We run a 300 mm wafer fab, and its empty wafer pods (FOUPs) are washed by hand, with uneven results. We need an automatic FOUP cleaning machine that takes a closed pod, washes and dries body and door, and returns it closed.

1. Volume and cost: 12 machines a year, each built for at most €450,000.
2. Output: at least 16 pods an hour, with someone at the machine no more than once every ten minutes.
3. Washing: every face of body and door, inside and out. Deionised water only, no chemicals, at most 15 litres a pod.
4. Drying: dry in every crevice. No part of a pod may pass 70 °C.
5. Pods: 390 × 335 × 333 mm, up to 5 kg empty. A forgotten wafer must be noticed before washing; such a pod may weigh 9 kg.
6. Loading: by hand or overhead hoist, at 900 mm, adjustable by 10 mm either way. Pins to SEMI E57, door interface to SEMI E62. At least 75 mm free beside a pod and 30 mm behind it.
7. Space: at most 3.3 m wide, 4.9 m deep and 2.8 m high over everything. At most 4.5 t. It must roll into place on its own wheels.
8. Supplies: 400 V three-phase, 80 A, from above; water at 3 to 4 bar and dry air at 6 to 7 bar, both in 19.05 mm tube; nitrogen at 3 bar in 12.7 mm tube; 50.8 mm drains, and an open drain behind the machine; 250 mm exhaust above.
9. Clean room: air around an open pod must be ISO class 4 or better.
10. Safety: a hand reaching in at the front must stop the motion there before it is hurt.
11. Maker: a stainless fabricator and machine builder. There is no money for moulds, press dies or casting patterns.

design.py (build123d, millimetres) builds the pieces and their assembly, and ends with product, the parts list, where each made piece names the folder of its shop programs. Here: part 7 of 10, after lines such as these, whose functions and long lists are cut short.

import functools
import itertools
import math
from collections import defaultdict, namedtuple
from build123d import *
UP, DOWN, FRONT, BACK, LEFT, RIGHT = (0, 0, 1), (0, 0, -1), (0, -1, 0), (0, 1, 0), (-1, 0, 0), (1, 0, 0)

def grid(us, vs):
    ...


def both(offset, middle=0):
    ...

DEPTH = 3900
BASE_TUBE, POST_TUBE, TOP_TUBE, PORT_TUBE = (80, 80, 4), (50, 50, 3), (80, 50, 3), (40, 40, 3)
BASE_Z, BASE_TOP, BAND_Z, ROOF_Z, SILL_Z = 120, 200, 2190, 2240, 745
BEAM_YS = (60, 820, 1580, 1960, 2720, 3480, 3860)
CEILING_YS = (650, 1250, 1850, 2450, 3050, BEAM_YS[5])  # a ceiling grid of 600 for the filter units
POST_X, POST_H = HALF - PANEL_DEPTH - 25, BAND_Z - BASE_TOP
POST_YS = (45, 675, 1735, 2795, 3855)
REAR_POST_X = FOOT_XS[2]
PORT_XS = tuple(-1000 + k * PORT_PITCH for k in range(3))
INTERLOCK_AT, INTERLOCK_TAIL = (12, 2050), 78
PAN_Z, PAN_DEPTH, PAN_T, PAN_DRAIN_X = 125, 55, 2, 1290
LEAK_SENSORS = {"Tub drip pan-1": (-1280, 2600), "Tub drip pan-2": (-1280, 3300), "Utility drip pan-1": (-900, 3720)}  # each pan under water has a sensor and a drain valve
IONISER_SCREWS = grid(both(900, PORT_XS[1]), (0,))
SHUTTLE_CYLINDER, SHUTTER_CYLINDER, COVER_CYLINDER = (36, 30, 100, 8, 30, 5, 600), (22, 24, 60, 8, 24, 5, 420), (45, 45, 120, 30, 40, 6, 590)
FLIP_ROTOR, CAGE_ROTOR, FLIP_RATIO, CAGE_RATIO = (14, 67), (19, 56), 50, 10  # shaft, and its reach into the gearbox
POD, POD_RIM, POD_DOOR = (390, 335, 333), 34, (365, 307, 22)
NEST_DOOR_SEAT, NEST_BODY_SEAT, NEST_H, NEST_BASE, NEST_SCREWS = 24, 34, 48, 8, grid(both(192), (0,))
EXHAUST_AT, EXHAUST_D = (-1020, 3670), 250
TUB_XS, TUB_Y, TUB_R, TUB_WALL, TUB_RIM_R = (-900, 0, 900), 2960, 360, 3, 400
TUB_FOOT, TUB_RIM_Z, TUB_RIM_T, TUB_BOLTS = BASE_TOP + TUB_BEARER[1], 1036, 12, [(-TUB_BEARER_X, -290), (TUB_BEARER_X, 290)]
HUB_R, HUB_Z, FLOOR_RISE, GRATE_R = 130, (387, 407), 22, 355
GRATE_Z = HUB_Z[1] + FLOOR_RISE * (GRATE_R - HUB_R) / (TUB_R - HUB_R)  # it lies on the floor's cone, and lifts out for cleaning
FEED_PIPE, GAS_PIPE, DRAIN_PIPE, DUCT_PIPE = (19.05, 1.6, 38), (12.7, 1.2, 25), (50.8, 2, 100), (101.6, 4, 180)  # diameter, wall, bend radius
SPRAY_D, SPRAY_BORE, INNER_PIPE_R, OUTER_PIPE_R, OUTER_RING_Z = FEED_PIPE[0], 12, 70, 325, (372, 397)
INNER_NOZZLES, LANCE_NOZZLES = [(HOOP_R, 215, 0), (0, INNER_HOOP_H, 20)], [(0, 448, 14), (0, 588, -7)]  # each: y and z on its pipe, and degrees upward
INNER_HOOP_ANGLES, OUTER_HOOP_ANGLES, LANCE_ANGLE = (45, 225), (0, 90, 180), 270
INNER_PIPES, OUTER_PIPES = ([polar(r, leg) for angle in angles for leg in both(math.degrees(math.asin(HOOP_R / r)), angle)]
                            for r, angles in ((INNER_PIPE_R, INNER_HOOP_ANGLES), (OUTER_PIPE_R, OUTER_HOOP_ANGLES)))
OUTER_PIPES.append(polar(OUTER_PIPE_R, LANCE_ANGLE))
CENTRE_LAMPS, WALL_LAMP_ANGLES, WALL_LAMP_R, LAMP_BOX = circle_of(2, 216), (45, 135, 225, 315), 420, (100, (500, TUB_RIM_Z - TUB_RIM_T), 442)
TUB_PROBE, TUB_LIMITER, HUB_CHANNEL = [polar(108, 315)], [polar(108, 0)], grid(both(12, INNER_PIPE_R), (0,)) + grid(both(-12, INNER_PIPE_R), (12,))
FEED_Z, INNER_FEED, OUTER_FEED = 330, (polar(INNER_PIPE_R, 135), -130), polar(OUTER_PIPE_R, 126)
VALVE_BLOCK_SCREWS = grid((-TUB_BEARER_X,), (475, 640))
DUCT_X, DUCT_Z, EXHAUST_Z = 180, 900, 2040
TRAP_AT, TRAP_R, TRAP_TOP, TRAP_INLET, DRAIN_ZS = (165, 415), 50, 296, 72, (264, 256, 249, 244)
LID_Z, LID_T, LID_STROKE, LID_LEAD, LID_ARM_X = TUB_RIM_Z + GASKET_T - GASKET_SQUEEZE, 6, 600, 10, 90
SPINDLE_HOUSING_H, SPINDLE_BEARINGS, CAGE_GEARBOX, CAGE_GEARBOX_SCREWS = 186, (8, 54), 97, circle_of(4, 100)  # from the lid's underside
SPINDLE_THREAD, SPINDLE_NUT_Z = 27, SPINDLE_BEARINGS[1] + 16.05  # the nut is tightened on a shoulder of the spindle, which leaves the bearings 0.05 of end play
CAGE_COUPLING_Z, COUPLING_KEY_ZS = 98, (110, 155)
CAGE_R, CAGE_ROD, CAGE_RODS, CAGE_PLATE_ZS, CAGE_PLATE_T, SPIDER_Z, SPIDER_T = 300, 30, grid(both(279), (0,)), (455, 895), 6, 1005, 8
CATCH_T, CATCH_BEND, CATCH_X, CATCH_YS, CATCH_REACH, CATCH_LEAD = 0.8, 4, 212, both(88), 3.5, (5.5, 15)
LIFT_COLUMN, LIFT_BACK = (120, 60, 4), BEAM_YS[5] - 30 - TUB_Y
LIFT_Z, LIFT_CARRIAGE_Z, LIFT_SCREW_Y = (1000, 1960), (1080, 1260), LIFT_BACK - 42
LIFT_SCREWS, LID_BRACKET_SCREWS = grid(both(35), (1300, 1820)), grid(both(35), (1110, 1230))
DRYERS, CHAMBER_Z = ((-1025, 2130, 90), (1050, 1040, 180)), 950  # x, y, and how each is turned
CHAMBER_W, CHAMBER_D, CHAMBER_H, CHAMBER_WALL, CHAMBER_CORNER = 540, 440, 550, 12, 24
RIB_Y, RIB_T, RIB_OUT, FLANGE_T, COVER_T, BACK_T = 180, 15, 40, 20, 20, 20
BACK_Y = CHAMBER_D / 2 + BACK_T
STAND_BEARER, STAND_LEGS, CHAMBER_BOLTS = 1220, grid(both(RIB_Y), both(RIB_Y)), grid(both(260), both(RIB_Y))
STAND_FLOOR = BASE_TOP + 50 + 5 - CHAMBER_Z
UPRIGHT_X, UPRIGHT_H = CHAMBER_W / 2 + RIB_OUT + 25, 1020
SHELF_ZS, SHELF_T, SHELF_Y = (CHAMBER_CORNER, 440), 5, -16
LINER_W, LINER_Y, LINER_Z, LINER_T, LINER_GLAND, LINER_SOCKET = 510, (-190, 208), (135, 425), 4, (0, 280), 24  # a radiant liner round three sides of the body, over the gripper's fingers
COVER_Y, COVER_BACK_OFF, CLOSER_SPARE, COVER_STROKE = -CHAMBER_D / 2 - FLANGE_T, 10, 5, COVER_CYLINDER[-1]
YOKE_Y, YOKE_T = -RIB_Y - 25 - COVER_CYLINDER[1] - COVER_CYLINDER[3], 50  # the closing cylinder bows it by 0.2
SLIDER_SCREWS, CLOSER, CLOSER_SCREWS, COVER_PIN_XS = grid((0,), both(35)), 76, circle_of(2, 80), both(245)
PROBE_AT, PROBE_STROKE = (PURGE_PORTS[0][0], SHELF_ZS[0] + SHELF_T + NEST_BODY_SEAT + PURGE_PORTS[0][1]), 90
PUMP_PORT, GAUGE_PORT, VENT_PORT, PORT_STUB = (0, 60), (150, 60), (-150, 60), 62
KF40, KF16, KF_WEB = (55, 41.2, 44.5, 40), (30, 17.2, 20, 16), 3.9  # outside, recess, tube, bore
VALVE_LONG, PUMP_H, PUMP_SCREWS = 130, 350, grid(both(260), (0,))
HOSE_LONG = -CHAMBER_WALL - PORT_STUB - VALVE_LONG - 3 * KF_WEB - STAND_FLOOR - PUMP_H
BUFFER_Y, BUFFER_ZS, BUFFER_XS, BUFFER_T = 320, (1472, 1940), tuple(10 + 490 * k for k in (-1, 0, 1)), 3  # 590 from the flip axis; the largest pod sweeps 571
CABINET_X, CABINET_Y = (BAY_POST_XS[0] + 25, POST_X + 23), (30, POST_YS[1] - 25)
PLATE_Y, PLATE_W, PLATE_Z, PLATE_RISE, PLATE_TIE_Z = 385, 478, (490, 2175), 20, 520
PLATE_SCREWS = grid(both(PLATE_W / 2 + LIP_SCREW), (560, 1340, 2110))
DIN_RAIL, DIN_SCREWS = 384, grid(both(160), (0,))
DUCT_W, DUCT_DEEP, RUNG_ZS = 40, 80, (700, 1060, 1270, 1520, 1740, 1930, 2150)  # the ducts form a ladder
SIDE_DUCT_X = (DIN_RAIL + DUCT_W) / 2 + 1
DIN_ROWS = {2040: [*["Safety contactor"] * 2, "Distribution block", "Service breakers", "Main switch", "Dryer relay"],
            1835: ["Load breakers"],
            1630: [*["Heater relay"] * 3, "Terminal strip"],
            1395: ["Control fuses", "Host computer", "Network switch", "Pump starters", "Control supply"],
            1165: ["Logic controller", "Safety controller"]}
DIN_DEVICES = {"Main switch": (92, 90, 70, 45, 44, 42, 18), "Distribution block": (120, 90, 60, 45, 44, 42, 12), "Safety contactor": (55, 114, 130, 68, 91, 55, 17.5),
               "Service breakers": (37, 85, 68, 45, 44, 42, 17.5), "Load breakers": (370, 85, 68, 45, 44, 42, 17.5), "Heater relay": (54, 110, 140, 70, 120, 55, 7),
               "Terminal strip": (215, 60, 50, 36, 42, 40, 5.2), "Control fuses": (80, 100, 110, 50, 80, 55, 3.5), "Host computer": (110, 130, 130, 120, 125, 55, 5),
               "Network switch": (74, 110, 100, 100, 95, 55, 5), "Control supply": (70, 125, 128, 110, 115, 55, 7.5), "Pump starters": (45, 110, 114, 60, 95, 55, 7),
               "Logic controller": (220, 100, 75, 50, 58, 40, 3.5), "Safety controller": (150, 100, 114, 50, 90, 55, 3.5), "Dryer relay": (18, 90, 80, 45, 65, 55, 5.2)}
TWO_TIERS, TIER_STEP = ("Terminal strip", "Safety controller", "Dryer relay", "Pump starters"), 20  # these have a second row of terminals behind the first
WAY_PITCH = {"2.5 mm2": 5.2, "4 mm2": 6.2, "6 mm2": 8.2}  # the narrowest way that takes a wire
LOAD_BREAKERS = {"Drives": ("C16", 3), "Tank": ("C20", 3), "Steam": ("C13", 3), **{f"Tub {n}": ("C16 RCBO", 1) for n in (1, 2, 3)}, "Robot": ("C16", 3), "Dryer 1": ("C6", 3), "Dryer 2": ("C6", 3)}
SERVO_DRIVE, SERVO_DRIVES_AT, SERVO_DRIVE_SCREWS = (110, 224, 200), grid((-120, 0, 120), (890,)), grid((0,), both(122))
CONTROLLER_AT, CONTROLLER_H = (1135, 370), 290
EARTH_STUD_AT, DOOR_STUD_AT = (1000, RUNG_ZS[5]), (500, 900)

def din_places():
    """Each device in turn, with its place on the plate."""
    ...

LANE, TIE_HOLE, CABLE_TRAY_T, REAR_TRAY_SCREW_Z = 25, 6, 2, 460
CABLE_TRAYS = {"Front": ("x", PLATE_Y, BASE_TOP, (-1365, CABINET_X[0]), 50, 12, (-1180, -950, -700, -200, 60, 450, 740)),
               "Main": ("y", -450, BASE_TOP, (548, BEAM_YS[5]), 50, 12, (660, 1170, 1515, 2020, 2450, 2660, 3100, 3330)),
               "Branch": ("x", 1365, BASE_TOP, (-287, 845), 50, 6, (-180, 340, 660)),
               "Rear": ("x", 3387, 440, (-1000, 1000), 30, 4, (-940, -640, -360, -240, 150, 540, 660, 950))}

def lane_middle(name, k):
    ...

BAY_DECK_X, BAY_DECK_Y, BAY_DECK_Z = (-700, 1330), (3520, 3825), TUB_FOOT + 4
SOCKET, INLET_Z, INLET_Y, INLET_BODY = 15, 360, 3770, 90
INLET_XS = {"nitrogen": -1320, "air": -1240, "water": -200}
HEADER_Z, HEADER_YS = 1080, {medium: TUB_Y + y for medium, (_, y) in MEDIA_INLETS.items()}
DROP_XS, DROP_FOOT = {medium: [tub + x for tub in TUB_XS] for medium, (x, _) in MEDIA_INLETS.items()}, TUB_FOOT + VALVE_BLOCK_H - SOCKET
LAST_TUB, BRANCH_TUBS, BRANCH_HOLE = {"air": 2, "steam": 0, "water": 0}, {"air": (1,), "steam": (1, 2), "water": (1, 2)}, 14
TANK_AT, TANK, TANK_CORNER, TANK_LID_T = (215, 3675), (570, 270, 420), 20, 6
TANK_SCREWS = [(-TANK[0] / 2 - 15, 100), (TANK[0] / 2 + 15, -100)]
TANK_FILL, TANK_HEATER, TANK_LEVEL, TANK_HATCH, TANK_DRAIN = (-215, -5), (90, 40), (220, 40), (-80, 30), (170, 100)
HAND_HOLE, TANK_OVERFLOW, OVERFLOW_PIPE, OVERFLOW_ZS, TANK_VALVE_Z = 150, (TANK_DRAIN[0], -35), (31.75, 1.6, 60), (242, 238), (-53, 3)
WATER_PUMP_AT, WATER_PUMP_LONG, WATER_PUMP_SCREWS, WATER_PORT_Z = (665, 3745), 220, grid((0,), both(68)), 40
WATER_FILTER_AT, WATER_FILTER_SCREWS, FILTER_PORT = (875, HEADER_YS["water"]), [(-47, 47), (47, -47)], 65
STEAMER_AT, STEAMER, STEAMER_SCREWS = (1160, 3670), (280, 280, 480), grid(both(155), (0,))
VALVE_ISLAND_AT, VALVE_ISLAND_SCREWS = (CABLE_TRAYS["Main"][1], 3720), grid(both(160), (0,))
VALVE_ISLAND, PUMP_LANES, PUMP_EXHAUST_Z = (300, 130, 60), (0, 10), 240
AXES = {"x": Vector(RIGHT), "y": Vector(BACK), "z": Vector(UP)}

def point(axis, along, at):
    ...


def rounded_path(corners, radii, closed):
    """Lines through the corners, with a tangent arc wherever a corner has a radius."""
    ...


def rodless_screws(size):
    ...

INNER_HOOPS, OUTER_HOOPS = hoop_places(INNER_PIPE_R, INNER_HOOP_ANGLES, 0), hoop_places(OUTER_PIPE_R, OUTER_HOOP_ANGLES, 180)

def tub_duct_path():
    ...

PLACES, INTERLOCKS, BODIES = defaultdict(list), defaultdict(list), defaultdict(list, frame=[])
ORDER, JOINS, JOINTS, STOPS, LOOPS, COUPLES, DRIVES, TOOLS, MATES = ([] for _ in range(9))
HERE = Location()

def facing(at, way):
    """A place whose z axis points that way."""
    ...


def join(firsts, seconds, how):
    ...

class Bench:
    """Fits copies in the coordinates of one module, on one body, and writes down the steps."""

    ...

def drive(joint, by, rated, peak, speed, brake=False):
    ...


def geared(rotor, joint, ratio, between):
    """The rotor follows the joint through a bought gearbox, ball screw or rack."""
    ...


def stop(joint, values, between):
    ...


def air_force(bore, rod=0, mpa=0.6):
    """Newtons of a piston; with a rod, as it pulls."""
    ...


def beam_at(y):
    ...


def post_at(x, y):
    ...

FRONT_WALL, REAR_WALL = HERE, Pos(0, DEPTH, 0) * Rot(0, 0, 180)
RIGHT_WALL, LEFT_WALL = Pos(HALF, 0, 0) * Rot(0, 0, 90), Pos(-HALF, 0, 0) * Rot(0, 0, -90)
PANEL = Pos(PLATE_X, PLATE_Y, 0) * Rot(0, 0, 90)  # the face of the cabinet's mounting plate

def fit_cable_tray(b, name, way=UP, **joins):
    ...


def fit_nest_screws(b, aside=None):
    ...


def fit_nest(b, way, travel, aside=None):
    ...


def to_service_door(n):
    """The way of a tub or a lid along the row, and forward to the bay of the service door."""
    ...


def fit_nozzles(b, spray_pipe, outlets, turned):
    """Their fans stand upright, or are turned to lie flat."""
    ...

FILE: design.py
def fit_tub(station, n):
    tub = station.aside()
    hub = tub.put("Tub hub", Pos(0, 0, HUB_Z[0]))
    cover = tub.put("Hub cover", Pos(0, 0, HUB_Z[0]), DOWN, weld=hub)
    for place in INNER_HOOPS:
        hoop = tub.at(Pos(0, 0, HUB_Z[1]) * place)
        fit_nozzles(hoop, hoop.put("Inner spray hoop", weld=hub), INNER_NOZZLES, 0)
    floor = tub.put("Tub floor", Pos(0, 0, HUB_Z[1]), DOWN, weld=hub)
    manifold = tub.put("Outer manifold", Pos(0, 0, OUTER_RING_Z[0]), DOWN)
    join(tub.at(Pos(0, 0, OUTER_RING_Z[1])).put("Outer spray hoop", OUTER_HOOPS, weld=manifold), floor, "weld")
    lance = tub.at(Pos(*OUTER_PIPES[-1], OUTER_RING_Z[1]) * Rot(0, 0, LANCE_ANGLE + 180))
    fit_nozzles(lance, lance.put("Spray lance", weld=[manifold, floor]), LANCE_NOZZLES, 90)
    shell = tub.put("Tub shell", Pos(0, 0, TUB_FOOT), travel=750, weld=floor)
    tub.put("Tub foot ring", Pos(0, 0, TUB_FOOT), DOWN, weld=shell)
    rim = tub.put("Tub rim", Pos(0, 0, TUB_RIM_Z), weld=shell)
    feeds = [tub.put(f"{kind} feed pipe", Pos(0, 0, FEED_Z), [(0, 0, -5), (0, -200, 0), (0, 0, -100)], weld=to) for kind, to in (("Outer", manifold), ("Inner", cover))]
    tub.put("Lamp housing", [Rot(0, 0, a + 90) * Pos(0, -LAMP_BOX[2], LAMP_BOX[1][0]) for a in WALL_LAMP_ANGLES[:2]], BACK, 200, weld=shell)
    tub.put("Lamp housing", [Rot(0, 0, a + 90) * Pos(0, -LAMP_BOX[2], LAMP_BOX[1][0]) for a in WALL_LAMP_ANGLES[2:]], FRONT, 200, weld=shell)
    drain = tub.put("Tub drain", Pos(0, 0, DRAIN_ZS[0]), DOWN, weld=hub)
    tub.put("Tub grate", Pos(0, 0, GRATE_Z), travel=640, rests=floor)
    tub.put("Wall lamp", [Rot(0, 0, angle) * Pos(WALL_LAMP_R, 0, TUB_RIM_Z) for angle in WALL_LAMP_ANGLES], travel=520)
    for piece, places in (("Drying lamp", CENTRE_LAMPS), ("Lamp limiter", TUB_LIMITER), ("Tub sensor", TUB_PROBE)):
        tub.put(piece, [Pos(x, y, HUB_Z[1]) for x, y in places], travel=690)
    tub.put("Tub gasket", Pos(0, 0, TUB_RIM_Z), glue=rim)
    station.bring(f"tub {n}", tub, [(0, -SOCKET - 3, 0), (0, 0, 100), *to_service_door(n)])
    station.screw("Cap screw M6x16", UP, TUB_FOOT + 8, TUB_BOLTS, aside=80)
    join(drain, f"Drain trap-{n}", "crimp")
    station.put("Media valve block", Pos(0, 0, TUB_FOOT), [(0, 20, 0), (0, 0, 600)], crimp=feeds)
    station.screw("Cap screw M6x16", UP, TUB_FOOT + 10, VALVE_BLOCK_SCREWS)
    station.put("Tub duct", Pos(0, 0, DUCT_Z), tub_duct_path()[0].normalized(), 80, weld=shell)


def fit_lid(station, n):
    name, rotor, spin = f"lid {n}", f"lid screw {n}", f"cage {n}"
    lifted = station.joint(name, "slide", (0, LIFT_SCREW_Y, sum(LIFT_CARRIAGE_Z) / 2), UP, (0, LID_STROKE))
    station.joint(rotor, "hinge", (0, LIFT_SCREW_Y, LIFT_Z[1]), UP)
    parts = ("Lift profile", ("Lift carriage", name), ("Lift screw", rotor, Pos(0, LIFT_SCREW_Y - LIFT_BACK, 0)))
    profile, carriage, screw = station.put(parts, Pos(0, LIFT_BACK, LIFT_Z[0]), FRONT, 15)
    station.screw("Cap screw M8x16", BACK, LIFT_BACK + LIFT_COLUMN[2], LIFT_SCREWS, 60)
    geared(rotor, name, -360 / LID_LEAD, (screw, carriage))
    drive(name, (profile, screw), 1350, 4000, 250, brake=True)
    stop(name, [LID_STROKE], (profile, carriage))

    head = lifted.aside()
    lid = head.at(Pos(0, 0, LID_Z))
    plate = lid.put("Tub lid")
    stop(name, [0], (plate, f"Tub gasket-{n}"))
    housing = lid.put("Spindle housing", weld=plate)
    arms = lid.put("Lid arm", [Pos(x, 0, LID_T) for x in both(LID_ARM_X)], weld=plate)
    lid.put("Lid bracket", Pos(0, TUB_RIM_R, 0), BACK, weld=arms)
    bearing = ("Spindle bearing outer ring", ("Spindle bearing inner ring", spin))
    inner_rings = [lid.put(bearing, Pos(0, 0, z), way, 200, press=housing)[1] for z, way in zip(SPINDLE_BEARINGS, (DOWN, UP))]
    lid.put("Spindle seal", way=DOWN, press=housing)
    cage = head.joint(spin, "hinge", (0, 0, LID_Z), UP).aside()
    spider = cage.put("Cage spider", Pos(0, 0, SPIDER_Z))
    spindle = cage.put("Cage spindle", Pos(0, 0, LID_Z), weld=spider, press=inner_rings)
    rods = cage.put("Cage rod", [Pos(x, y, CAGE_PLATE_ZS[0]) for x, y in CAGE_RODS], DOWN, weld=spider)
    for z in CAGE_PLATE_ZS[::-1]:
        cage.put("Cage plate", Pos(0, 0, z), DOWN, 450, weld=rods)
    seats, nests = [cage.at(Pos(0, 0, z + CAGE_PLATE_T + CATCH_T)) for z in CAGE_PLATE_ZS], []
    for seat, part, z, rim in zip(seats, ("body", "door"), (NEST_BODY_SEAT, NEST_DOOR_SEAT), (POD_RIM, POD_DOOR[2])):
        holder = seat.aside()
        holder.put(f"{part.capitalize()} catch", Pos(0, 0, -CATCH_T))
        nests.append(holder.put("Pod nest", travel=100))
        seat.bring(f"{part} holder {n}", holder, FRONT, 480)
        fit_nest_screws(seat)
        if n == 2:
            seat.put(f"Pod {part}", Pos(0, 0, z), [(0, 0, rim + 16), (0, -480, 0)], rests=nests[-1])
    head.bring(spin, cage, DOWN, 140)
    coupling = lid.on(spin)
    coupling.put("Spindle nut", Pos(0, 0, SPINDLE_NUT_Z), travel=130)
    coupling = coupling.put("Cage coupling", Pos(0, 0, CAGE_COUPLING_Z), travel=100, clamp=spindle)
    seat, turning = lid.at(Pos(0, 0, SPINDLE_HOUSING_H + CAGE_GEARBOX)), f"cage rotor {n}"
    motor, pinion, shaft = seat.put(("Cage motor", ("Cage motor rotor", turning), ("Cage gearbox shaft", spin, Pos(0, 0, CAGE_GEARBOX))), Rot(0, 180, -90))
    seat.joint(turning, "hinge", (0, 0, 0), UP)
    geared(turning, spin, CAGE_RATIO, (pinion, shaft))
    lid.screw("Cap screw M6x20", UP, SPINDLE_HOUSING_H + 8, CAGE_GEARBOX_SCREWS)
    join(coupling, shaft, "clamp")
    drive(spin, (motor, pinion), 23, 45, 1800)  # the peak is held to what the coupling bears
    station.bring(name, head, [(0, 0, LID_STROKE + 30), (0, -40, 0), *to_service_door(n)])
    lifted.screw("Cap screw M8x25", FRONT, TUB_RIM_R, LID_BRACKET_SCREWS)
    TOOLS.append({"on": nests[0], "at": seats[0].spot((0, 0, NEST_BODY_SEAT)), "payload_kg": 5})


def fit_wash_stations(b):
    for n, x in enumerate(TUB_XS, 1):
        fit_tub(b.at(Pos(x, TUB_Y, 0)), n)
        fit_lid(b.at(Pos(x, TUB_Y, 0)), n)
    fit_cable_tray(b, "Rear", LEFT)  # it comes off to let a tub out
    b.screw("Button screw M5x10", FRONT, TUB_Y + LIFT_BACK - CABLE_TRAY_T, grid(TUB_XS, (REAR_TRAY_SCREW_Z,)))


def fit_kf_joint(b, line, below, face, piece, place):
    """Sets a ring on a flange that looks up, the next piece on the ring, and closes a clamp round both."""
    middle = Pos(0, 0, face + KF_WEB / 2)
    b.put(f"{line} ring", middle, travel=10)
    above = b.put(piece, Pos(0, 0, face + KF_WEB) * place, travel=10)
    fit_kf_clamp(b, line, middle, [below, above])
    return above


def fit_kf_clamp(b, line, place, flanges):
    b.put(f"{line} clamp jaw", place, FRONT, clamp=flanges)
    b.put(f"{line} clamp", place, BACK, clamp=flanges)


def fit_dryer_stands(b):
    for x, y, turned in DRYERS:
        first = max(beam for beam in BEAM_YS if beam < y - RIB_Y)
        bearers = b.put("Dryer bearer", [Pos(at, first - 40, BASE_TOP + 25) for at in both(RIB_Y, x)], weld=beam_at(first))
        join(bearers, beam_at(first + STAND_BEARER - 80), "weld")
        stand = b.at(Pos(x, y, CHAMBER_Z) * Rot(0, 0, turned))
        plate = stand.put("Pump plate", Pos(0, 0, STAND_FLOOR), weld=bearers)
        legs = stand.put("Dryer leg", [Pos(u, v, STAND_FLOOR) for u, v in STAND_LEGS], weld=plate)
        tubes = stand.put("Dryer cross tube", [Pos(0, v, -RIB_OUT - 25) for v in both(RIB_Y)], weld=legs)
        stand.put("Dryer upright", [Pos(u, -RIB_Y, -RIB_OUT) for u in both(UPRIGHT_X)], weld=tubes[0])
    join("Branch cable tray-1", bearers[0], "weld")


def fit_chamber(dryer, n):
    pump = dryer.put("Dry pump", Pos(0, 0, STAND_FLOOR), RIGHT, 100)
    dryer.screw("Cap screw M8x12", UP, STAND_FLOOR + 6, PUMP_SCREWS)
    line, inlet, outlet = dryer.at(Pos(*PUMP_PORT)), STAND_FLOOR + PUMP_H, -CHAMBER_WALL - PORT_STUB
    hose = fit_kf_joint(line, "Pump line", pump, inlet, "Pump bellows", HERE)
    valve = fit_kf_joint(line, "Pump line", hose, inlet + KF_WEB + HOSE_LONG, "Isolation valve", HERE)
    line.put("Pump line ring", Pos(0, 0, outlet - KF_WEB / 2))

    chamber = dryer.aside()
    floor, roof = chamber.put("Chamber floor"), CHAMBER_H + CHAMBER_WALL
    shell = [floor, chamber.put("Chamber roof", weld=floor)]
    for way in (FRONT, BACK):
        chamber.put("Chamber rib", Pos(0, way[1] * RIB_Y, 0), way, weld=shell)
    chamber.put("Chamber back", Pos(0, CHAMBER_D / 2, 0), BACK, weld=shell)
    chamber.put("Chamber flange", Pos(0, COVER_Y, 0), FRONT, weld=shell)
    stub = chamber.put("Pump stub", facing((*PUMP_PORT, outlet), DOWN), DOWN, weld=floor)
    top = chamber.at(Pos(*GAUGE_PORT))
    gauge_stub = top.put("Gauge stub", Pos(0, 0, roof + PORT_STUB), weld=shell[1])
    chamber.put("Chamber shelf", [Pos(0, SHELF_Y, z) for z in SHELF_ZS], FRONT, 450, weld=shell)
    for z, way in ((0, UP), (CHAMBER_H, DOWN)):
        chamber.put("Dryer heater", facing((0, SHELF_Y, z), way), [Vector(way) * 60, (0, -450, 0)])
    for z in SHELF_ZS:
        fit_nest(chamber.at(Pos(0, SHELF_Y, z + SHELF_T)), FRONT, 450)
    chamber.put("Dryer wall heater", way=FRONT, travel=520)
    chamber.put("Bulkhead nut", Pos(point("y", BACK_Y, LINER_GLAND)), BACK)
    fit_kf_joint(top, "Gauge", gauge_stub, roof + PORT_STUB, "Vacuum gauge", HERE)
    chamber.put("Vent valve", Pos(*VENT_PORT, roof))
    fit_feedthrough(chamber, f"probe {n}", "Nitrogen probe", BACK_Y, FRONT)
    dryer.bring(f"chamber {n}", chamber, [(0, 0, 60), (0, -1150, 0)])
    dryer.screw("Cap screw M8x12", DOWN, -RIB_OUT - POST_TUBE[2], CHAMBER_BOLTS, 60)
    fit_kf_clamp(line, "Pump line", Pos(0, 0, outlet - KF_WEB / 2), [valve, stub])
    MATES.append([stub, "KF40 flange", line.spot((0, 0, outlet)), list(DOWN)])
    MATES.append([gauge_stub, "KF16 flange", top.spot((0, 0, roof + PORT_STUB)), list(UP)])


def fit_feedthrough(b, name, rod, wall, way):
    seat = b.at(facing((PROBE_AT[0], wall, PROBE_AT[1]), way))
    cylinder = seat.put(("Feedthrough cylinder", (rod, name)), way=DOWN, travel=20)
    seat.joint(name, "slide", (0, 0, 0), UP, (0, PROBE_STROKE))
    force = air_force(25, mpa=0.1)  # from a regulator plate on the island, so that the pod is not dented
    drive(name, cylinder, force, force, 100)
    stop(name, (0, PROBE_STROKE), cylinder)


def fit_cover(dryer, n):
    lift, close, middle = f"cover lift {n}", f"cover {n}", CHAMBER_H / 2
    lifted = dryer.joint(lift, "slide", (0, YOKE_Y, middle), UP, (0, COVER_STROKE), after={close: COVER_BACK_OFF})
    for x in both(UPRIGHT_X):
        seat = dryer.at(facing((x, -RIB_Y - 25, middle), FRONT))
        cylinder = seat.put(("Cover cylinder", ("Cover piston", lift)))
        seat.screw("Cap screw M6x12", DOWN, -POST_TUBE[2], rodless_screws(COVER_CYLINDER), 60)
    drive(lift, cylinder, 2 * air_force(32), 2 * air_force(32), 250, brake=True)  # two cylinders on one valve, of which one is named
    stop(lift, (0, COVER_STROKE), cylinder)

    yoke = lifted.aside()
    bar = yoke.put("Cover yoke", Pos(0, YOKE_Y, middle))
    yoke.put("Yoke bush", [facing((x, YOKE_Y, middle), BACK) for x in COVER_PIN_XS], BACK, press=bar)
    cover = yoke.joint(close, "slide", (0, YOKE_Y, middle), FRONT, (0, COVER_BACK_OFF)).aside()
    cylinder = yoke.put(("Closing cylinder", ("Closing cylinder rod", close)), facing((0, YOKE_Y - YOKE_T, middle), BACK), FRONT)
    yoke.screw("Countersunk screw M8x60", BACK, YOKE_Y, [(u, middle + v) for u, v in CLOSER_SCREWS])
    drive(close, cylinder, air_force(63), air_force(63), 50)
    stop(close, [COVER_BACK_OFF], cylinder)
    plate = cover.put("Chamber cover", Pos(0, COVER_Y, 0))
    stop(close, [0], (plate, f"Chamber flange-{n}"))
    cover.put("Cover pin", [facing((x, COVER_Y - COVER_T, middle), BACK) for x in COVER_PIN_XS], FRONT, press=plate)
    cover.put("Cover seal", Pos(0, COVER_Y, 0), BACK, press=plate)  # stretched onto the groove's inner wall
    fit_feedthrough(cover, f"stopper {n}", "Pod stopper", COVER_Y - COVER_T, BACK)
    yoke.bring(close, cover, BACK)
    dryer.bring(lift, yoke, FRONT)
    lifted.screw("Cap screw M8x65", FRONT, YOKE_Y - YOKE_T, [(x, middle + z) for x in both(UPRIGHT_X) for _, z in SLIDER_SCREWS])


def fit_dryers(b):
    for n, (x, y, turned) in enumerate(DRYERS, 1):
        dryer = b.at(Pos(x, y, CHAMBER_Z) * Rot(0, 0, turned))
        fit_chamber(dryer, n)
        fit_cover(dryer, n)


def fit_partitions(b):
    corner, post = Pos(CABINET_X[0], CABINET_Y[1], BASE_TOP), post_at(POST_X, POST_YS[1])
    wall = b.put("Cabinet wall", corner, weld=["Bay post-1", post, "Front base beam-1", "Front cable tray-1"])
    b.put("Cabinet floor", corner, weld=[wall, "Base rail-2", "Front base beam-1"])
    post = b.put("Post", LEFT_WALL * Pos(-BUFFER_Y, POST_YS[0], BASE_TOP), weld="Base rail-1")
    join(b.put("Buffer beam", [Pos(0, BUFFER_Y, z - 20) for z in BUFFER_ZS], BACK, weld=post), wall, "weld")
    return post


def fit_buffer(b):
    for z in BUFFER_ZS:
        b.put("Buffer shelf", Pos(0, BUFFER_Y, z), BACK, 560)
        for x in BUFFER_XS:
            fit_nest(b.at(Pos(x, BUFFER_Y, z + BUFFER_T)), BACK, 560, (0, 220, 0))
    b.put("Ioniser bar", Pos(PORT_XS[1], CEILING_YS[0], BAND_Z), [(0, 0, -20), (0, 150, 0)])
    b.at(Pos(0, CEILING_YS[0], BAND_Z)).screw("Button screw M5x10", DOWN, -3, IONISER_SCREWS)


def fit_cabinet(b):
    wall = b.at(PANEL)
    panel, rails = wall.aside(), {}
    plate = panel.put("Mounting plate", Pos(0, 0, PLATE_Z[0]))
    for z in DIN_ROWS:
        rails[z] = panel.put("Din rail", Pos(0, 0, z), FRONT)
        panel.at(Pos(0, 0, z)).screw("Button screw M5x10", FRONT, -1, DIN_SCREWS)
    for device, x, z in din_places():
        panel.put(device, Pos(x, 0, z), FRONT, snap=rails[z])
    for at in SERVO_DRIVES_AT:
        seat = panel.at(Pos(point("y", 0, at)))
        seat.put("Servo drive", way=FRONT)
        seat.screw("Button screw M5x10", FRONT, -4, SERVO_DRIVE_SCREWS)
    panel.put("Wiring duct", way=FRONT, travel=220, glue=plate)
    wall.bring("mounting plate", panel, FRONT, 700)
    wall.screw("Button screw M4x8", FRONT, PLATE_RISE - 3, PLATE_SCREWS)
    b.put("Earth stud", facing(point("y", CABINET_Y[1] - 2, EARTH_STUD_AT), FRONT), FRONT, 20, weld="Cabinet wall-1")
    b.put("Robot controller", Pos(*CONTROLLER_AT, BASE_TOP + 4), travel=20, rests="Cabinet floor-1")


def fit_drains(b):
    traps = [Pos(x + TRAP_AT[0], TUB_Y + TRAP_AT[1], 0) for x in TUB_XS]
    for trap in map(b.at, traps):
        trap.put("Drain trap", travel=200, glue="Tub drip pan-2")  # its foot is bedded in sealant
        trap.put("Resistivity probe", Pos(0, 0, TRAP_TOP), travel=100)
    b.put("Leak sensor", [Pos(*at, PAN_Z + PAN_T) for at in LEAK_SENSORS.values()], glue=list(LEAK_SENSORS))


def fit_utilities(b):
    b.put("Utility deck", Pos(0, BAY_DECK_Y[0], BAY_DECK_Z), weld=[f"Tub bearer-{k}" for k in range(2, 7)])
    on_deck = lambda at: b.at(Pos(*at, BAY_DECK_Z))
    tank = on_deck(TANK_AT).aside()
    overflow = tank.put("Overflow pipe", Pos(*TANK_OVERFLOW))
    floor = tank.put("Tank floor", travel=TANK[2], weld=[overflow, tank.put("Tank drain valve", Pos(*TANK_DRAIN), weld=overflow)])
    shell = tank.put("Tank shell", weld=floor)
    suction = tank.put("Suction pipe", facing((TANK[0] / 2, WATER_PUMP_AT[1] - TANK_AT[1], WATER_PORT_Z), RIGHT), RIGHT, weld=shell)
    lid = tank.put("Tank lid", Pos(0, 0, TANK[2]), weld=shell)
    for piece, at in (("Tank heater", TANK_HEATER), ("Tank probe", TANK_LEVEL), ("Fill connector", TANK_FILL)):
        tank.put(piece, Pos(*at, TANK[2] + TANK_LID_T), travel=400)
    tank.put("Tank plug", Pos(*TANK_HATCH, TANK[2] + TANK_LID_T), rests=lid)
    b.bring("tank", tank, [(0, 0, 100), (-200, 0, 0), (0, 450, 0)])
    on_deck(TANK_AT).screw("Cap screw M6x12", UP, 3, TANK_SCREWS)
    on_deck(WATER_PUMP_AT).put("Water pump", way=RIGHT, travel=20, crimp=suction)
    on_deck(WATER_PUMP_AT).screw("Cap screw M6x12", UP, 8, WATER_PUMP_SCREWS)
    for piece, at, screws in (("Steam generator", STEAMER_AT, STEAMER_SCREWS), ("Valve island", VALVE_ISLAND_AT, VALVE_ISLAND_SCREWS)):
        on_deck(at).put(piece)
        on_deck(at).screw("Cap screw M6x12", UP, 8, screws)

def fit_pipework(b):
    blocks = [f"Media valve block-{n}" for n in (1, 2, 3)]
    for (medium, last), source in zip(LAST_TUB.items(), (blocks[:1], ["Steam generator-1"], [])):
        line, branches = b.at(Pos(0, HEADER_YS[medium], HEADER_Z)), BRANCH_TUBS[medium]
        drops = line.put("Drop pipe", [Pos(DROP_XS[medium][k], 0, 0) for k in branches], crimp=[blocks[k] for k in branches])
        line.put(f"{medium.capitalize()} header", weld=drops, crimp=[blocks[last], *source])
    seat = b.at(Pos(*WATER_FILTER_AT, BAY_DECK_Z))
    seat.put("Water filter", way=[(-SOCKET - 0.5, 0, 0), (0, 0, 60)], crimp="Water header-1")
    seat.screw("Cap screw M6x12", UP, 8, WATER_FILTER_SCREWS, 60, 25)
    plate = b.at(REAR_WALL).put("Facility plate", Pos(0, 0, BASE_TOP), FRONT, weld=[post_at(x, POST_YS[-1]) for x in both(POST_X) + both(REAR_POST_X)])
    for medium, piece, unit in (("air", "Inlet tube", "Air regulator"), ("water", "Inlet tube", "Water inlet valve"), ("nitrogen", "Nitrogen inlet tube", "Nitrogen regulator")):
        inlet = b.at(Pos(INLET_XS[medium], INLET_Y, INLET_Z))
        inlet.put(unit, way=FRONT, travel=20, crimp=inlet.put(piece, facing((0, 0, 0), BACK), BACK, 140, weld=plate))
    exhaust = b.at(Pos(*EXHAUST_AT, EXHAUST_Z)).aside()
    main = exhaust.put("Exhaust header", weld=[f"Tub duct-{n}" for n in (1, 2, 3)])
    exhaust.put("Exhaust riser", Plane((0, 0, 0), UP, RIGHT).location, weld=main)
    exhaust.put("Exhaust cap", facing((TUB_XS[-1] + 2 * DUCT_X - EXHAUST_AT[0], 0, 0), RIGHT), RIGHT, weld=main)
    b.bring("exhaust", exhaust)
    for copy, medium, size in (("Inlet tube-1", "air", FEED_PIPE), ("Inlet tube-2", "water", FEED_PIPE), ("Nitrogen inlet tube-1", "nitrogen", GAS_PIPE)):
        MATES.append([copy, f"weld end {size[0]}", [INLET_XS[medium], DEPTH + SOCKET, INLET_Z], list(BACK)])


# ======== Wiring and hoses
HARNESSES, WAYS_TAKEN = [], {}
# How far a plug or wire end stands out, and the room that a data socket takes
PLUG_REACH = {"fitting": 0, "lead": 0, "open": 0, "solder": 1, "JST": 2.8, "ferrule": 5, "ring": 9, "RJ45": 22, "USB-A": 24, "USB-B": 24, "barrel": 24,
              "M8": 30, "HDMI": 30, "D-sub": 34, "M12": 40, "M12 power": 46, "M17": 52, "heavy-duty": 60, "M23": 64}
SOCKET_ROOM = {"RJ45": 20, "USB-A": 22, "HDMI": 26}
Line = namedtuple("Line", "kind d bend")  # bend: least inner radius, in diameters
SERVO_CABLE, BUS_CABLE = Line("8x0.5 screened robot cable, hybrid, with a screened encoder pair", 8.5, 5), Line("4x0.34 screened cable", 5.7, 5)
SWITCH_CABLE, SENSOR_CABLE, TOWER_CABLE, SUPPLY_CABLE = Line("4x0.25 cable", 4.5, 3), Line("3x0.14 robot cable", 3.5, 3), Line("7x0.25 cable", 5.5, 3), Line("2x0.75 cable", 5.4, 3)
LAMP_LEAD, FAN_CABLE, PUMP_CABLE = Line("3x0.75 silicone cable", 5.7, 3), Line("3x0.75 cable", 5.7, 3), Line("4x1.5 cable", 8, 3)
LAMP_CABLE, POWER_CABLE, HEATER_CABLE, MAINS_CABLE = Line("3x4 cable", 10, 3), Line("4x2.5 cable", 9.6, 3), Line("4x4 cable", 11.4, 3), Line("5x35 cable", 30.6, 3)
ETHERNET, USB_CABLE, HDMI_CABLE = Line("Cat6", 5.5, 4), Line("USB cable", 4, 4), Line("HDMI cable", 5, 4)
LIMITER_LEAD, PROBE_CABLE, VALVE_CABLE = Line("3x2.5 silicone cable", 9, 3), Line("6x0.25 screened cable", 6.2, 5), Line("4x0.75 cable", 6.3, 3)
PAIR_CABLE, ACTUATOR_CABLE = Line("2x0.14 robot cable", 2.8, 3), Line("6x0.14 robot cable", 4.5, 3)
ROBOT_POWER, ROBOT_SIGNALS = Line("ready-made robot motor cable", 14, 5), Line("ready-made robot encoder cable", 8, 5)
HOSE_4, HOSE_6, HOSE_12 = Line("PU hose 4x2.5", 4, 3), Line("PU hose 6x4", 6, 3), Line("PU hose 12x9", 12, 3)
TWIN_4, TWIN_6 = Line("PU twin hose 4x2.5", 8, 2), Line("PU twin hose 6x4", 12, 2)
PURGE_HOSE, FEED_HOSE, EXHAUST_HOSE = Line("PFA hose 4x2.5", 4, 3), Line("PFA hose 8x6", 8, 3), Line("PU hose 19x15", 19, 3)
DRAIN_HOSE, SERVICE_HOSE = Line("PFA hose 12x9", 12, 3), Line("convoluted PFA hose 19x15", 19, 3)
WIRE_D = {"0.5 mm2": 1.7, "0.75 mm2": 2.3, "1.5 mm2": 3, "2.5 mm2": 3.7, "4 mm2": 4.2, "6 mm2": 4.8, "16 mm2": 7.3, "35 mm2": 10.1}
NET_COLOURS = {"L1": "brown", "L2": "black", "L3": "grey", "N": "blue", "NEUTRAL": "blue", "PE": "green-yellow", "24V": "red", "+24V": "red", "GND": "blue"}
CORE_COLOURS, PHASES = ("white", "brown", "green", "yellow", "grey", "pink", "violet"), "L1 L2 L3"


def nets(circuit, names):
    """The nets of a circuit; N, PE and GND are common to all."""
    return [name if name in ("N", "PE", "GND") else f"{circuit}_{name}".upper().replace(" ", "_") for name in names.split()]


class Station:
    """An end or a hold of a harness. A hold is placed on a face, and stands off it by half its bundle."""

    def __init__(self, entry, at, way, off=None):
        self.entry, self.at, self.way, self.off = entry, Vector(at), Vector(way), off
        self.tray, self.rung, self.pins = None, None, itertools.count(1)

    def after(self, copy):
        """It is closed early, while a hand still reaches it."""
        self.entry["after"] = copy
        return self

    def threaded(self):
        """Its cable is led through the holes on its way before it is made off."""
        self.entry["fitted_in_place"] = True
        return self

    def across(self, row):
        """Its lines lie side by side in this row."""
        self.entry["row"] = list(row)
        return self

    def leaving(self, toward):
        return -self.way if self.off and (toward - self.at).dot(self.way) < 0 else self.way


def open_end(at, way):
    """Where a line goes on to the building."""
    return Station({"by": "open", "at": list(at), "out": list(way)}, at, way)


def lane(name, k, *rows):
    """Ties in lane k of a cable tray, at the rows with these numbers."""
    axis, _, under, *_, places = CABLE_TRAYS[name]
    ties = [Bench().tie(f"{name} cable tray-1", point(axis, places[row], (lane_middle(name, k), under + CABLE_TRAY_T)), UP, AXES[axis]) for row in rows]
    for tie in ties:
        tie.tray = tie.entry["tie"]
        if name == "Main" and abs(tie.at.Y - TUB_Y) < TUB_R:
            tie.after("Valve island-1")  # before the tubs stand beside it
    return ties


def crossing(main, tray, k):
    """Where a lane of the main tray turns into lane k of another, over the bundles that lie between."""
    return Vector(lane_middle("Main", main), lane_middle(tray, k), BASE_TOP + 80)


def in_duct(station, x, depth, z):
    """Notes where a station's wires lie in the rung of the duct that is next to it."""
    station.rung = (x, -depth, min(RUNG_ZS, key=lambda rung: abs(rung - z)))
    return station.after("Earth stud-1")


def terminals(copy, side, ways, size=None, tier=0):
    """The next free ways for wires of that size, or the next data socket, on the upper or lower side of a device in the cabinet."""
    piece, number = copy.rsplit("-", 1)
    x, _, z = (PANEL.inverse() * PLACES[piece][int(number) - 1]).position
    wide, high, *_, depth, least = DIN_DEVICES.get(piece, (*SERVO_DRIVE, 60, 7.62 if size in WAY_PITCH else 5))
    pitch, depth = max(least, WAY_PITCH.get(size, 0)), depth - tier * TIER_STEP
    by, room = (ways, SOCKET_ROOM[ways]) if ways in SOCKET_ROOM else ("ferrule", ways * pitch)
    if tier and piece == "Terminal strip":  # a second deck lies behind the ways last taken
        WAYS_TAKEN[copy, side, tier] = WAYS_TAKEN[copy, side, 0] - room
    x += WAYS_TAKEN.setdefault((copy, side, tier), 1) + (room - wide) / 2
    WAYS_TAKEN[copy, side, tier] += room
    z += side[2] * high / 2
    return in_duct(Bench(PANEL).end(copy, by, (x, -depth, z), side, RIGHT, pitch), x, depth, z)


def second_deck(group):
    """The lower side of a group of three ways on the terminal strip's second deck, counted from its left end."""
    x, _, z = (PANEL.inverse() * PLACES["Terminal strip"][0]).position
    wide, high, *_, depth, pitch = DIN_DEVICES["Terminal strip"]
    x, depth, z = x + 3 * pitch * (group + 0.5) - wide / 2, depth - TIER_STEP, z - high / 2
    return in_duct(Bench(PANEL).end("Terminal strip-1", "ferrule", (x, -depth, z), DOWN, RIGHT, pitch), x, depth, z)


def breaker(circuit):
    """The lower terminals of a circuit's own load breaker."""
    x, _, z = (PANEL.inverse() * PLACES["Load breakers"][0]).position
    (_, high, *_, depth, module), poles = DIN_DEVICES["Load breakers"], [count for _, count in LOAD_BREAKERS.values()]
    k = list(LOAD_BREAKERS).index(circuit)
    x, z = x + module * (sum(poles[:k]) + (poles[k] - sum(poles)) / 2), z - high / 2
    return in_duct(Bench(PANEL).end("Load breakers-1", "ferrule", (x, -depth, z), DOWN, RIGHT, module if poles[k] > 1 else module / 2), x, depth, z)


def duct_mouth(side, z, aside=0):
    """A hold in a side duct: in the end of the rung at z, or in the duct's own end at the lowest and the highest rung."""
    x, upright = side[0] * SIDE_DUCT_X + aside, z in (RUNG_ZS[0], RUNG_ZS[-1])
    hold = Bench(PANEL).tape("Wiring duct-1", (x if upright else x + 12 * side[0], -1.5, z), FRONT, UP if upright else RIGHT)
    return in_duct(hold, x, 12, z)


def from_cabinet(k):
    """Lane k starts at a tie on the mounting plate, and drops into the front tray."""
    x = lane_middle("Front", k) - PLATE_Y
    return [in_duct(Bench(PANEL).tie("Mounting plate-1", (x, 0, PLATE_TIE_Z), FRONT, UP), x, 25, PLATE_TIE_Z), *lane("Front", k, -1)]


def duct_corners(a, b, side):
    """Along a rung, and by a side duct to another: mains keep to the right one, signals to the left."""
    if a.rung[2] == b.rung[2]:
        corners = [stop.rung for stop in (a, b) if abs(stop.rung[0]) < DIN_RAIL / 2]
    else:
        x = next((stop.rung[0] for stop in (a, b) if abs(stop.rung[0]) > DIN_RAIL / 2), side[0] * SIDE_DUCT_X)
        halves = [[stop.rung, (x, *stop.rung[1:])] if stop.rung[0] != x else [] for stop in (a, b)]
        corners = halves[0] + halves[1][::-1]
    return [Vector(Bench(PANEL).spot(corner)) for corner in corners]


def course(a, corners, b, radius):
    """The corners of a run, which leaves each station squarely, and the rounded line through them."""
    out, back = a.leaving([*corners, b.at][0]), b.leaving([a.at, *corners][-1])
    if not corners and max(out.get_angle(b.at - a.at), back.get_angle(a.at - b.at)) < 0.1:
        return [], Wire([Edge.make_line(a.at, b.at)])
    if not corners:
        ahead = (b.at - a.at).dot(out), (a.at - b.at).dot(back)
        crossing, square = (a.at + out * ahead[0], b.at + back * ahead[1]), abs(out.dot(back)) < 0.5 and min(ahead) > radius / 2
        reach = [max(far / 2, far - 1.5 * radius) if square else max(far, 0) + radius if out.dot(back) > 0.5 else max(far / 4, radius) for far in ahead]
        corners = [(crossing[0] + crossing[1]) / 2] if square and (crossing[0] - crossing[1]).length < radius / 3 else [a.at + out * reach[0], b.at + back * reach[1]]
    lead = lambda start, way, to: [start.at + way * min(radius, (to - start.at).length / 2)] if way.get_angle(to - start.at) > 15 else []
    corners = [a.at, *lead(a, out, corners[0]), *corners, *lead(b, back, corners[-1]), b.at]
    legs = [(q - p).length * (0.98 if k in (0, len(corners) - 2) else 0.49) for k, (p, q) in enumerate(zip(corners, corners[1:]))]
    angles = [(before - corner).get_angle(after - corner) for before, corner, after in zip(corners, corners[1:], corners[2:])]
    radii = [min(1.5 * radius, min(legs[k:k + 2]) * math.tan(math.radians(angle / 2))) if angle < 178 else 0 for k, angle in enumerate(angles)]
    return corners[1:-1], rounded_path(corners, [0, *radii, 0], False)


class Loom:
    """A harness. Its runs join stations into a tree, and each wire."""

    def __init__(self, name, bench=Bench(), side=LEFT):
        self.name, self.bench, self.side, self.runs, self.lines = name, bench, side, [], []

    def __enter__(self):
        return self

    def run(self, start, *stops, **how):
        """Stations in turn, and corners between them: on the loom's bench, or as a Vector in the machine's frame."""
        corners = []
        for stop in stops:
            if isinstance(stop, Station):
                self.runs.append((start, corners, stop, how, []))
                start, corners = stop, []
            else:
                corners.append(stop if isinstance(stop, Vector) else Vector(self.bench.spot(stop)))
        return start

    def cable(self, line, a, b, cores=(), amps=0.1):
        colours = [NET_COLOURS.get(net.rsplit("_", 1)[-1], colour) for net, colour in zip(cores, CORE_COLOURS)]
        self.lines.append((line, a, b, [[net, str(next(a.pins)), str(next(b.pins)), colour, amps * (net != "PE")] for net, colour in zip(cores, colours)]))

    def wires(self, size, a, b, cores, amps=0.1):
        for net in cores:
            self.cable(Line(size, WIRE_D[size], 2), a, b, [net], amps)

    def hoses(self, line, a, b, count=1):
        for _ in range(count):
            self.cable(line, a, b)

    def teed(self, line, *ends):
        for a, b in zip(ends, ends[1:]):
            self.cable(line, a, b)

    def way_between(self, a, b, came=None):
        for run in self.runs:
            if run is not came and a in (run[0], run[2]):
                other = run[2] if a is run[0] else run[0]
                rest = [] if other is b else self.way_between(other, b, run)
                if rest is not None:
                    return [run, *rest]

    def __exit__(self, *_):
        bundle = lambda lines: max(sum(sorted(line.d for line in lines)[-2:]), 1.2 * (len(lines) > 1) * math.hypot(*(line.d for line in lines)))
        rounded = lambda place: [round(c, 1) for c in place]
        harness, passing, names = {"name": self.name, "after": ORDER[-1]["put"][-1], "ends": {}, "holds": {}, "runs": [], "wires": [], "cables": []}, defaultdict(list), {}
        for line, a, b, _ in self.lines:
            way = self.way_between(a, b)
            for run in way:
                run[-1].append(line)
            for station in dict.fromkeys(station for run in way for station in run[:3:2]):
                passing[station].append(line)
        for station, lines in passing.items():
            entries, letter = (harness["holds"], "T") if station.off else (harness["ends"], "X")
            names[station] = f"{letter}{len(entries) + 1}"
            entries[names[station]] = station.entry
            if station.off:
                station.at += Vector(station.off) * (bundle(lines) / 2 + 0.4)
                station.entry["at"] = rounded(station.at)
        for a, corners, b, how, lines in self.runs:
            duct = "Wiring duct-1" if a.rung and b.rung else a.tray == b.tray and a.tray
            radius = how.get("radius") or max(*(line.bend * line.d for line in lines), 0 if duct else max(10, 2 * bundle(lines))) + bundle(lines) / 2
            corners, path = course(a, duct_corners(a, b, self.side) if a.rung and b.rung else corners, b, radius / 1.5 if duct else radius)
            guides = corners if duct else [edge @ t for edge in path.order_edges() if edge.geom_type == GeomType.CIRCLE for t in ((0.1, 0.5, 0.9) if edge.length > 30 else (0.5,))]
            run = {"via": [names[a], math.ceil(path.length), *map(rounded, guides), names[b]]}
            run |= {"dressed": True, "in": duct} if duct else {"cover": "ties"} if len(lines) > 3 and path.length > 190 and "chain" not in how else {}
            harness["runs"].append(run | {word: value for word, value in how.items() if word != "radius"})
        for line, a, b, cores in self.lines:
            if line.kind in WIRE_D:
                harness["wires"] += [[net, f"{names[a]}.{first}", f"{names[b]}.{second}", f"{line.kind} {colour}", amps] for net, first, second, colour, amps in cores]
            else:
                harness["cables"].append({"kind": line.kind, "d": line.d, "from": names[a], "to": names[b], **({"cores": cores} if cores else {})})
        HARNESSES.append(harness)


def link(name, size, cores, amps, *ends, side=LEFT):
    """Single wires through the cabinet's ducts. Where they go on to a further device, two share a twin ferrule."""
    ends = [end if isinstance(end, Station) else terminals(*end, len(cores), size) for end in ends]
    with Loom(name, side=side) as loom:
        for a, b in zip(ends, ends[1:]):
            a.pins = itertools.count(1)
            loom.wires(size, a, loom.run(a, b), cores, amps)


def lead(name, line, *stops, cores=(), amps=0.1, bench=Bench(), side=LEFT):
    """One cable or hose on its own."""
    with Loom(name, bench, side) as loom:
        loom.cable(line, stops[0], loom.run(*stops), cores, amps)


def outlet(circuit, names, size, amps, source):
    """Ways of the terminal strip for a mains cable, the live ones fed from the source; returns their lower side and their nets."""
    cores = nets(circuit, names)
    upper, lower = (terminals("Terminal strip-1", side, len(cores), size) for side in (UP, DOWN))
    link(f"{circuit} feed", size, [net for net in cores if net not in ("N", "PE")], amps, source, upper, side=RIGHT)
    return lower, cores


def lamp_outlet(n):
    """A tub's live wire goes from its RCBO through a channel of the lamp relay to the terminal strip, and its own neutral straight there."""
    source, relay, cores = breaker(f"Tub {n}"), "Heater relay-3", nets(f"Tub {n}", f"L{n} NEUTRAL PE")
    upper, lower = (terminals("Terminal strip-1", side, len(cores), "4 mm2") for side in (UP, DOWN))
    with Loom(f"Tub {n} feed", side=RIGHT) as loom:
        loom.wires("2.5 mm2", source, loom.run(source, terminals(relay, UP, 1)), nets("Lamp relay", f"L{n}"), 13)
        for start, net in zip((terminals(relay, DOWN, 1), source), cores):
            loom.wires("2.5 mm2", start, loom.run(start, upper), [net], 13)
    return lower, cores


def fused(circuit):
    """The next channel of the 24 V fuses, and its nets."""
    return terminals("Control fuses-1", DOWN, 2), nets(circuit, "24V GND")


def wire_cabinet(b):
    """400 V 80 A: main switch, distribution block, two contactors in series, load breakers. Control supply and fans are fed ahead of the contactors."""
    block, service, loads, supply, safety = "Distribution block-1", "Service breakers-1", "Load breakers-1", "Control supply-1", "Safety controller-1"
    contactors, drives, mains = [f"Safety contactor-{n}" for n in (1, 2)], [(f"Servo drive-{n}", UP) for n in (1, 2, 3)], functools.partial(link, side=RIGHT)
    mains("Switched mains", "35 mm2", nets("Main", f"{PHASES} N PE"), 65, ("Main switch-1", DOWN), (block, DOWN))
    mains("Contactor feed", "35 mm2", nets("Main", PHASES), 62, (block, UP), (contactors[1], UP))
    mains("Contactor link", "35 mm2", nets("Link", PHASES), 62, (contactors[1], DOWN), (contactors[0], DOWN))
    link("Busbar feed", "35 mm2", nets("Busbar", PHASES), 62, (contactors[0], UP), (loads, UP))
    link("Busbar neutral", "16 mm2", ["N"], 13, (block, DOWN), (loads, UP))
    mains("Service feed", "6 mm2", nets("Main", "L1 L2"), 5.4, (block, UP), (service, UP))
    mains("Neutral and earth", "6 mm2", ["N", "PE"], 17, (block, DOWN), ("Terminal strip-1", UP))
    terminals("Terminal strip-1", DOWN, 2, "6 mm2")  # these two ways only feed the bridges
    mains("Control supply live", "1.5 mm2", nets("Control", "L1"), 2.5, (service, DOWN), (supply, UP))
    mains("Control supply neutral", "2.5 mm2", ["N", "PE"], 2.5, (block, UP), (supply, UP))
    mains("Drive power", "2.5 mm2", nets("Drives", PHASES), 10, breaker("Drives"), *drives[::-1])
    for n, ends in enumerate(zip([*drives[1:], (block, UP)], drives), 1):
        mains(f"Drive {n} earth", "6 mm2", ["PE"], 0, *ends)
    for n, (heater, size, amps) in enumerate((("Tank", "4 mm2", 17.4), ("Steam", "2.5 mm2", 8.7)), 1):
        mains(f"{heater} relay feed", size, nets(f"{heater} relay", PHASES), amps, breaker(heater), (f"Heater relay-{n}", UP))
    for n, (heater, controls) in enumerate((("Tank", "ON"), ("Steam", "ON"), ("Lamps", "1 2 3")), 1):
        link(f"{heater} relay control", "0.5 mm2", nets(heater, f"{controls} GND"), 0.1, ("Logic controller-1", UP), (f"Heater relay-{n}", UP))
    link("Dryer relay control", "0.5 mm2", nets("Dryer heat", "1 2 GND"), 0.1, ("Logic controller-1", UP), ("Dryer relay-1", UP))
    link("Pump starter control", "0.5 mm2", nets("Pumps", "RUN_1 RUN_2 TRIP_1 TRIP_2 24V GND"), 0.1, ("Logic controller-1", UP), terminals("Pump starters-1", DOWN, 6, tier=1))
    with Loom("Frame earth", side=RIGHT) as loom:
        start, stud = terminals(block, DOWN, 1), b.end("Earth stud-1", "ring M8", point("y", CABINET_Y[1] - 8, EARTH_STUD_AT), LEFT, FRONT)
        loom.wires("16 mm2", start, loom.run(start, duct_mouth(RIGHT, EARTH_STUD_AT[1]), stud), ["PE"])

    link("Control 24 V", "4 mm2", nets("Control", "24V GND"), 14, (supply, UP), ("Control fuses-1", UP))
    for circuit, amps, users in (("Computer", 2.6, ["Host computer-1", "Network switch-1"]), ("Logic", 4.5, ["Logic controller-1", safety]), ("Drive logic", 4, [name for name, _ in drives])):
        channel, cores = fused(circuit)
        link(f"{circuit} 24 V", "0.75 mm2", cores, amps, channel, *[(user, DOWN if circuit == "Computer" else UP) for user in users])
    for n, contactor in enumerate(contactors, 1):
        x, _, z = (PANEL.inverse() * PLACES["Safety contactor"][n - 1]).position
        top = z + DIN_DEVICES["Safety contactor"][1] / 2
        coil = in_duct(b.at(PANEL).end(contactor, "ferrule", (x, -22, top), UP, RIGHT, 10), x, 22, top)
        link(f"Contactor {n} coil", "0.75 mm2", nets(f"K{n}", "COIL GND TEST MIRROR"), 0.5, (safety, UP), coil)
    link("Safe torque off", "0.5 mm2", nets("STO", "A B GND"), 0.2, (safety, DOWN), *drives)
    field_bus = [("Logic controller-1", DOWN), *drives]
    network = [(("Host computer-1", DOWN), ("Network switch-1", DOWN)), (("Logic controller-1", UP), ("Network switch-1", DOWN))]
    for n, ends in enumerate([*zip(field_bus, drives), *network], 1):
        lead(f"Patch cable {n}", ETHERNET, *(terminals(*end, "RJ45") for end in ends))


def wire_servo(loom, name, drive_number, column, riser, hold, motor, size, corners=(), amps=2.2, seat=HERE):
    """A motor's hybrid cable, with power, brake and encoder, from the underside of its drive."""
    piece, number = motor.rsplit("-", 1)
    (square, long), housing, (x, z) = size, Bench(PLACES[piece][int(number) - 1] * seat), SERVO_DRIVES_AT[drive_number - 1]
    brake = "" if piece == "Cage motor" else "BRAKE GND"
    start = Bench(PANEL).end(f"Servo drive-{drive_number}", "M17 8", (x + 35 * (column - 2), -140, z - SERVO_DRIVE[1] / 2), DOWN, RIGHT)
    loom.run(start, riser)
    plug = housing.end(motor, "M17 8", (0, 0.65 * square, -0.45 * long), BACK)
    loom.cable(SERVO_CABLE, start, loom.run(hold, *corners, plug), nets(name, f"U V W PE DATA+ DATA- {brake}"), amps)


def wire_stop_button(loom, name, number, start, *way, nut=None):
    body = f"Stop button body-{number}"
    tail = Bench(PLACES["Stop button body"][number - 1]).end(body, "solder", (0, 30, -10), DOWN, RIGHT, 2).after(nut or body)
    loom.cable(SWITCH_CABLE, start, loom.run(*way, tail), nets(name, "TEST_A IN_A TEST_B IN_B"))


def wire_interlock(loom, name, switch, start, *way):
    piece, number = switch.rsplit("-", 1)
    b, at = Bench(PLACES[piece][int(number) - 1]), (0, INTERLOCK_TAIL, 0)
    tail = b.end(switch, "lead", at, BACK) if piece == "Door interlock" else b.end(switch, "M8 4", at, BACK).threaded()
    loom.cable(SWITCH_CABLE, start, loom.run(*way, tail, radius=22), nets(name, "24V GND OSSD_A OSSD_B"))


def island_end(k, by="fitting"):
    """Couplings, or over them sockets, in the valve island's front, in line with lane k of the main tray."""
    at = (lane_middle("Main", k), VALVE_ISLAND_AT[1] - VALVE_ISLAND[1] / 2, BAY_DECK_Z + (22 if by == "fitting" else 48))
    return Bench().end("Valve island-1", by, at, FRONT, RIGHT, 2.5)


def under_deck(k):
    """From the valve island over the utility deck's edge, down into lane k."""
    return [Vector(lane_middle("Main", k), y, z) for y, z in ((BAY_DECK_Y[0] - 20, BAY_DECK_Z + 28), (BAY_DECK_Y[0] - 120, BASE_TOP + 14))]


def up_to_rear(main, rear):
    """From a lane of the main tray up between the tubs, and over the side of the rear tray."""
    return [Vector(lane_middle("Main", main), y, z) for y, z in ((3190, BASE_TOP + 14), (3200, 530), (lane_middle("Rear", rear), 490))]
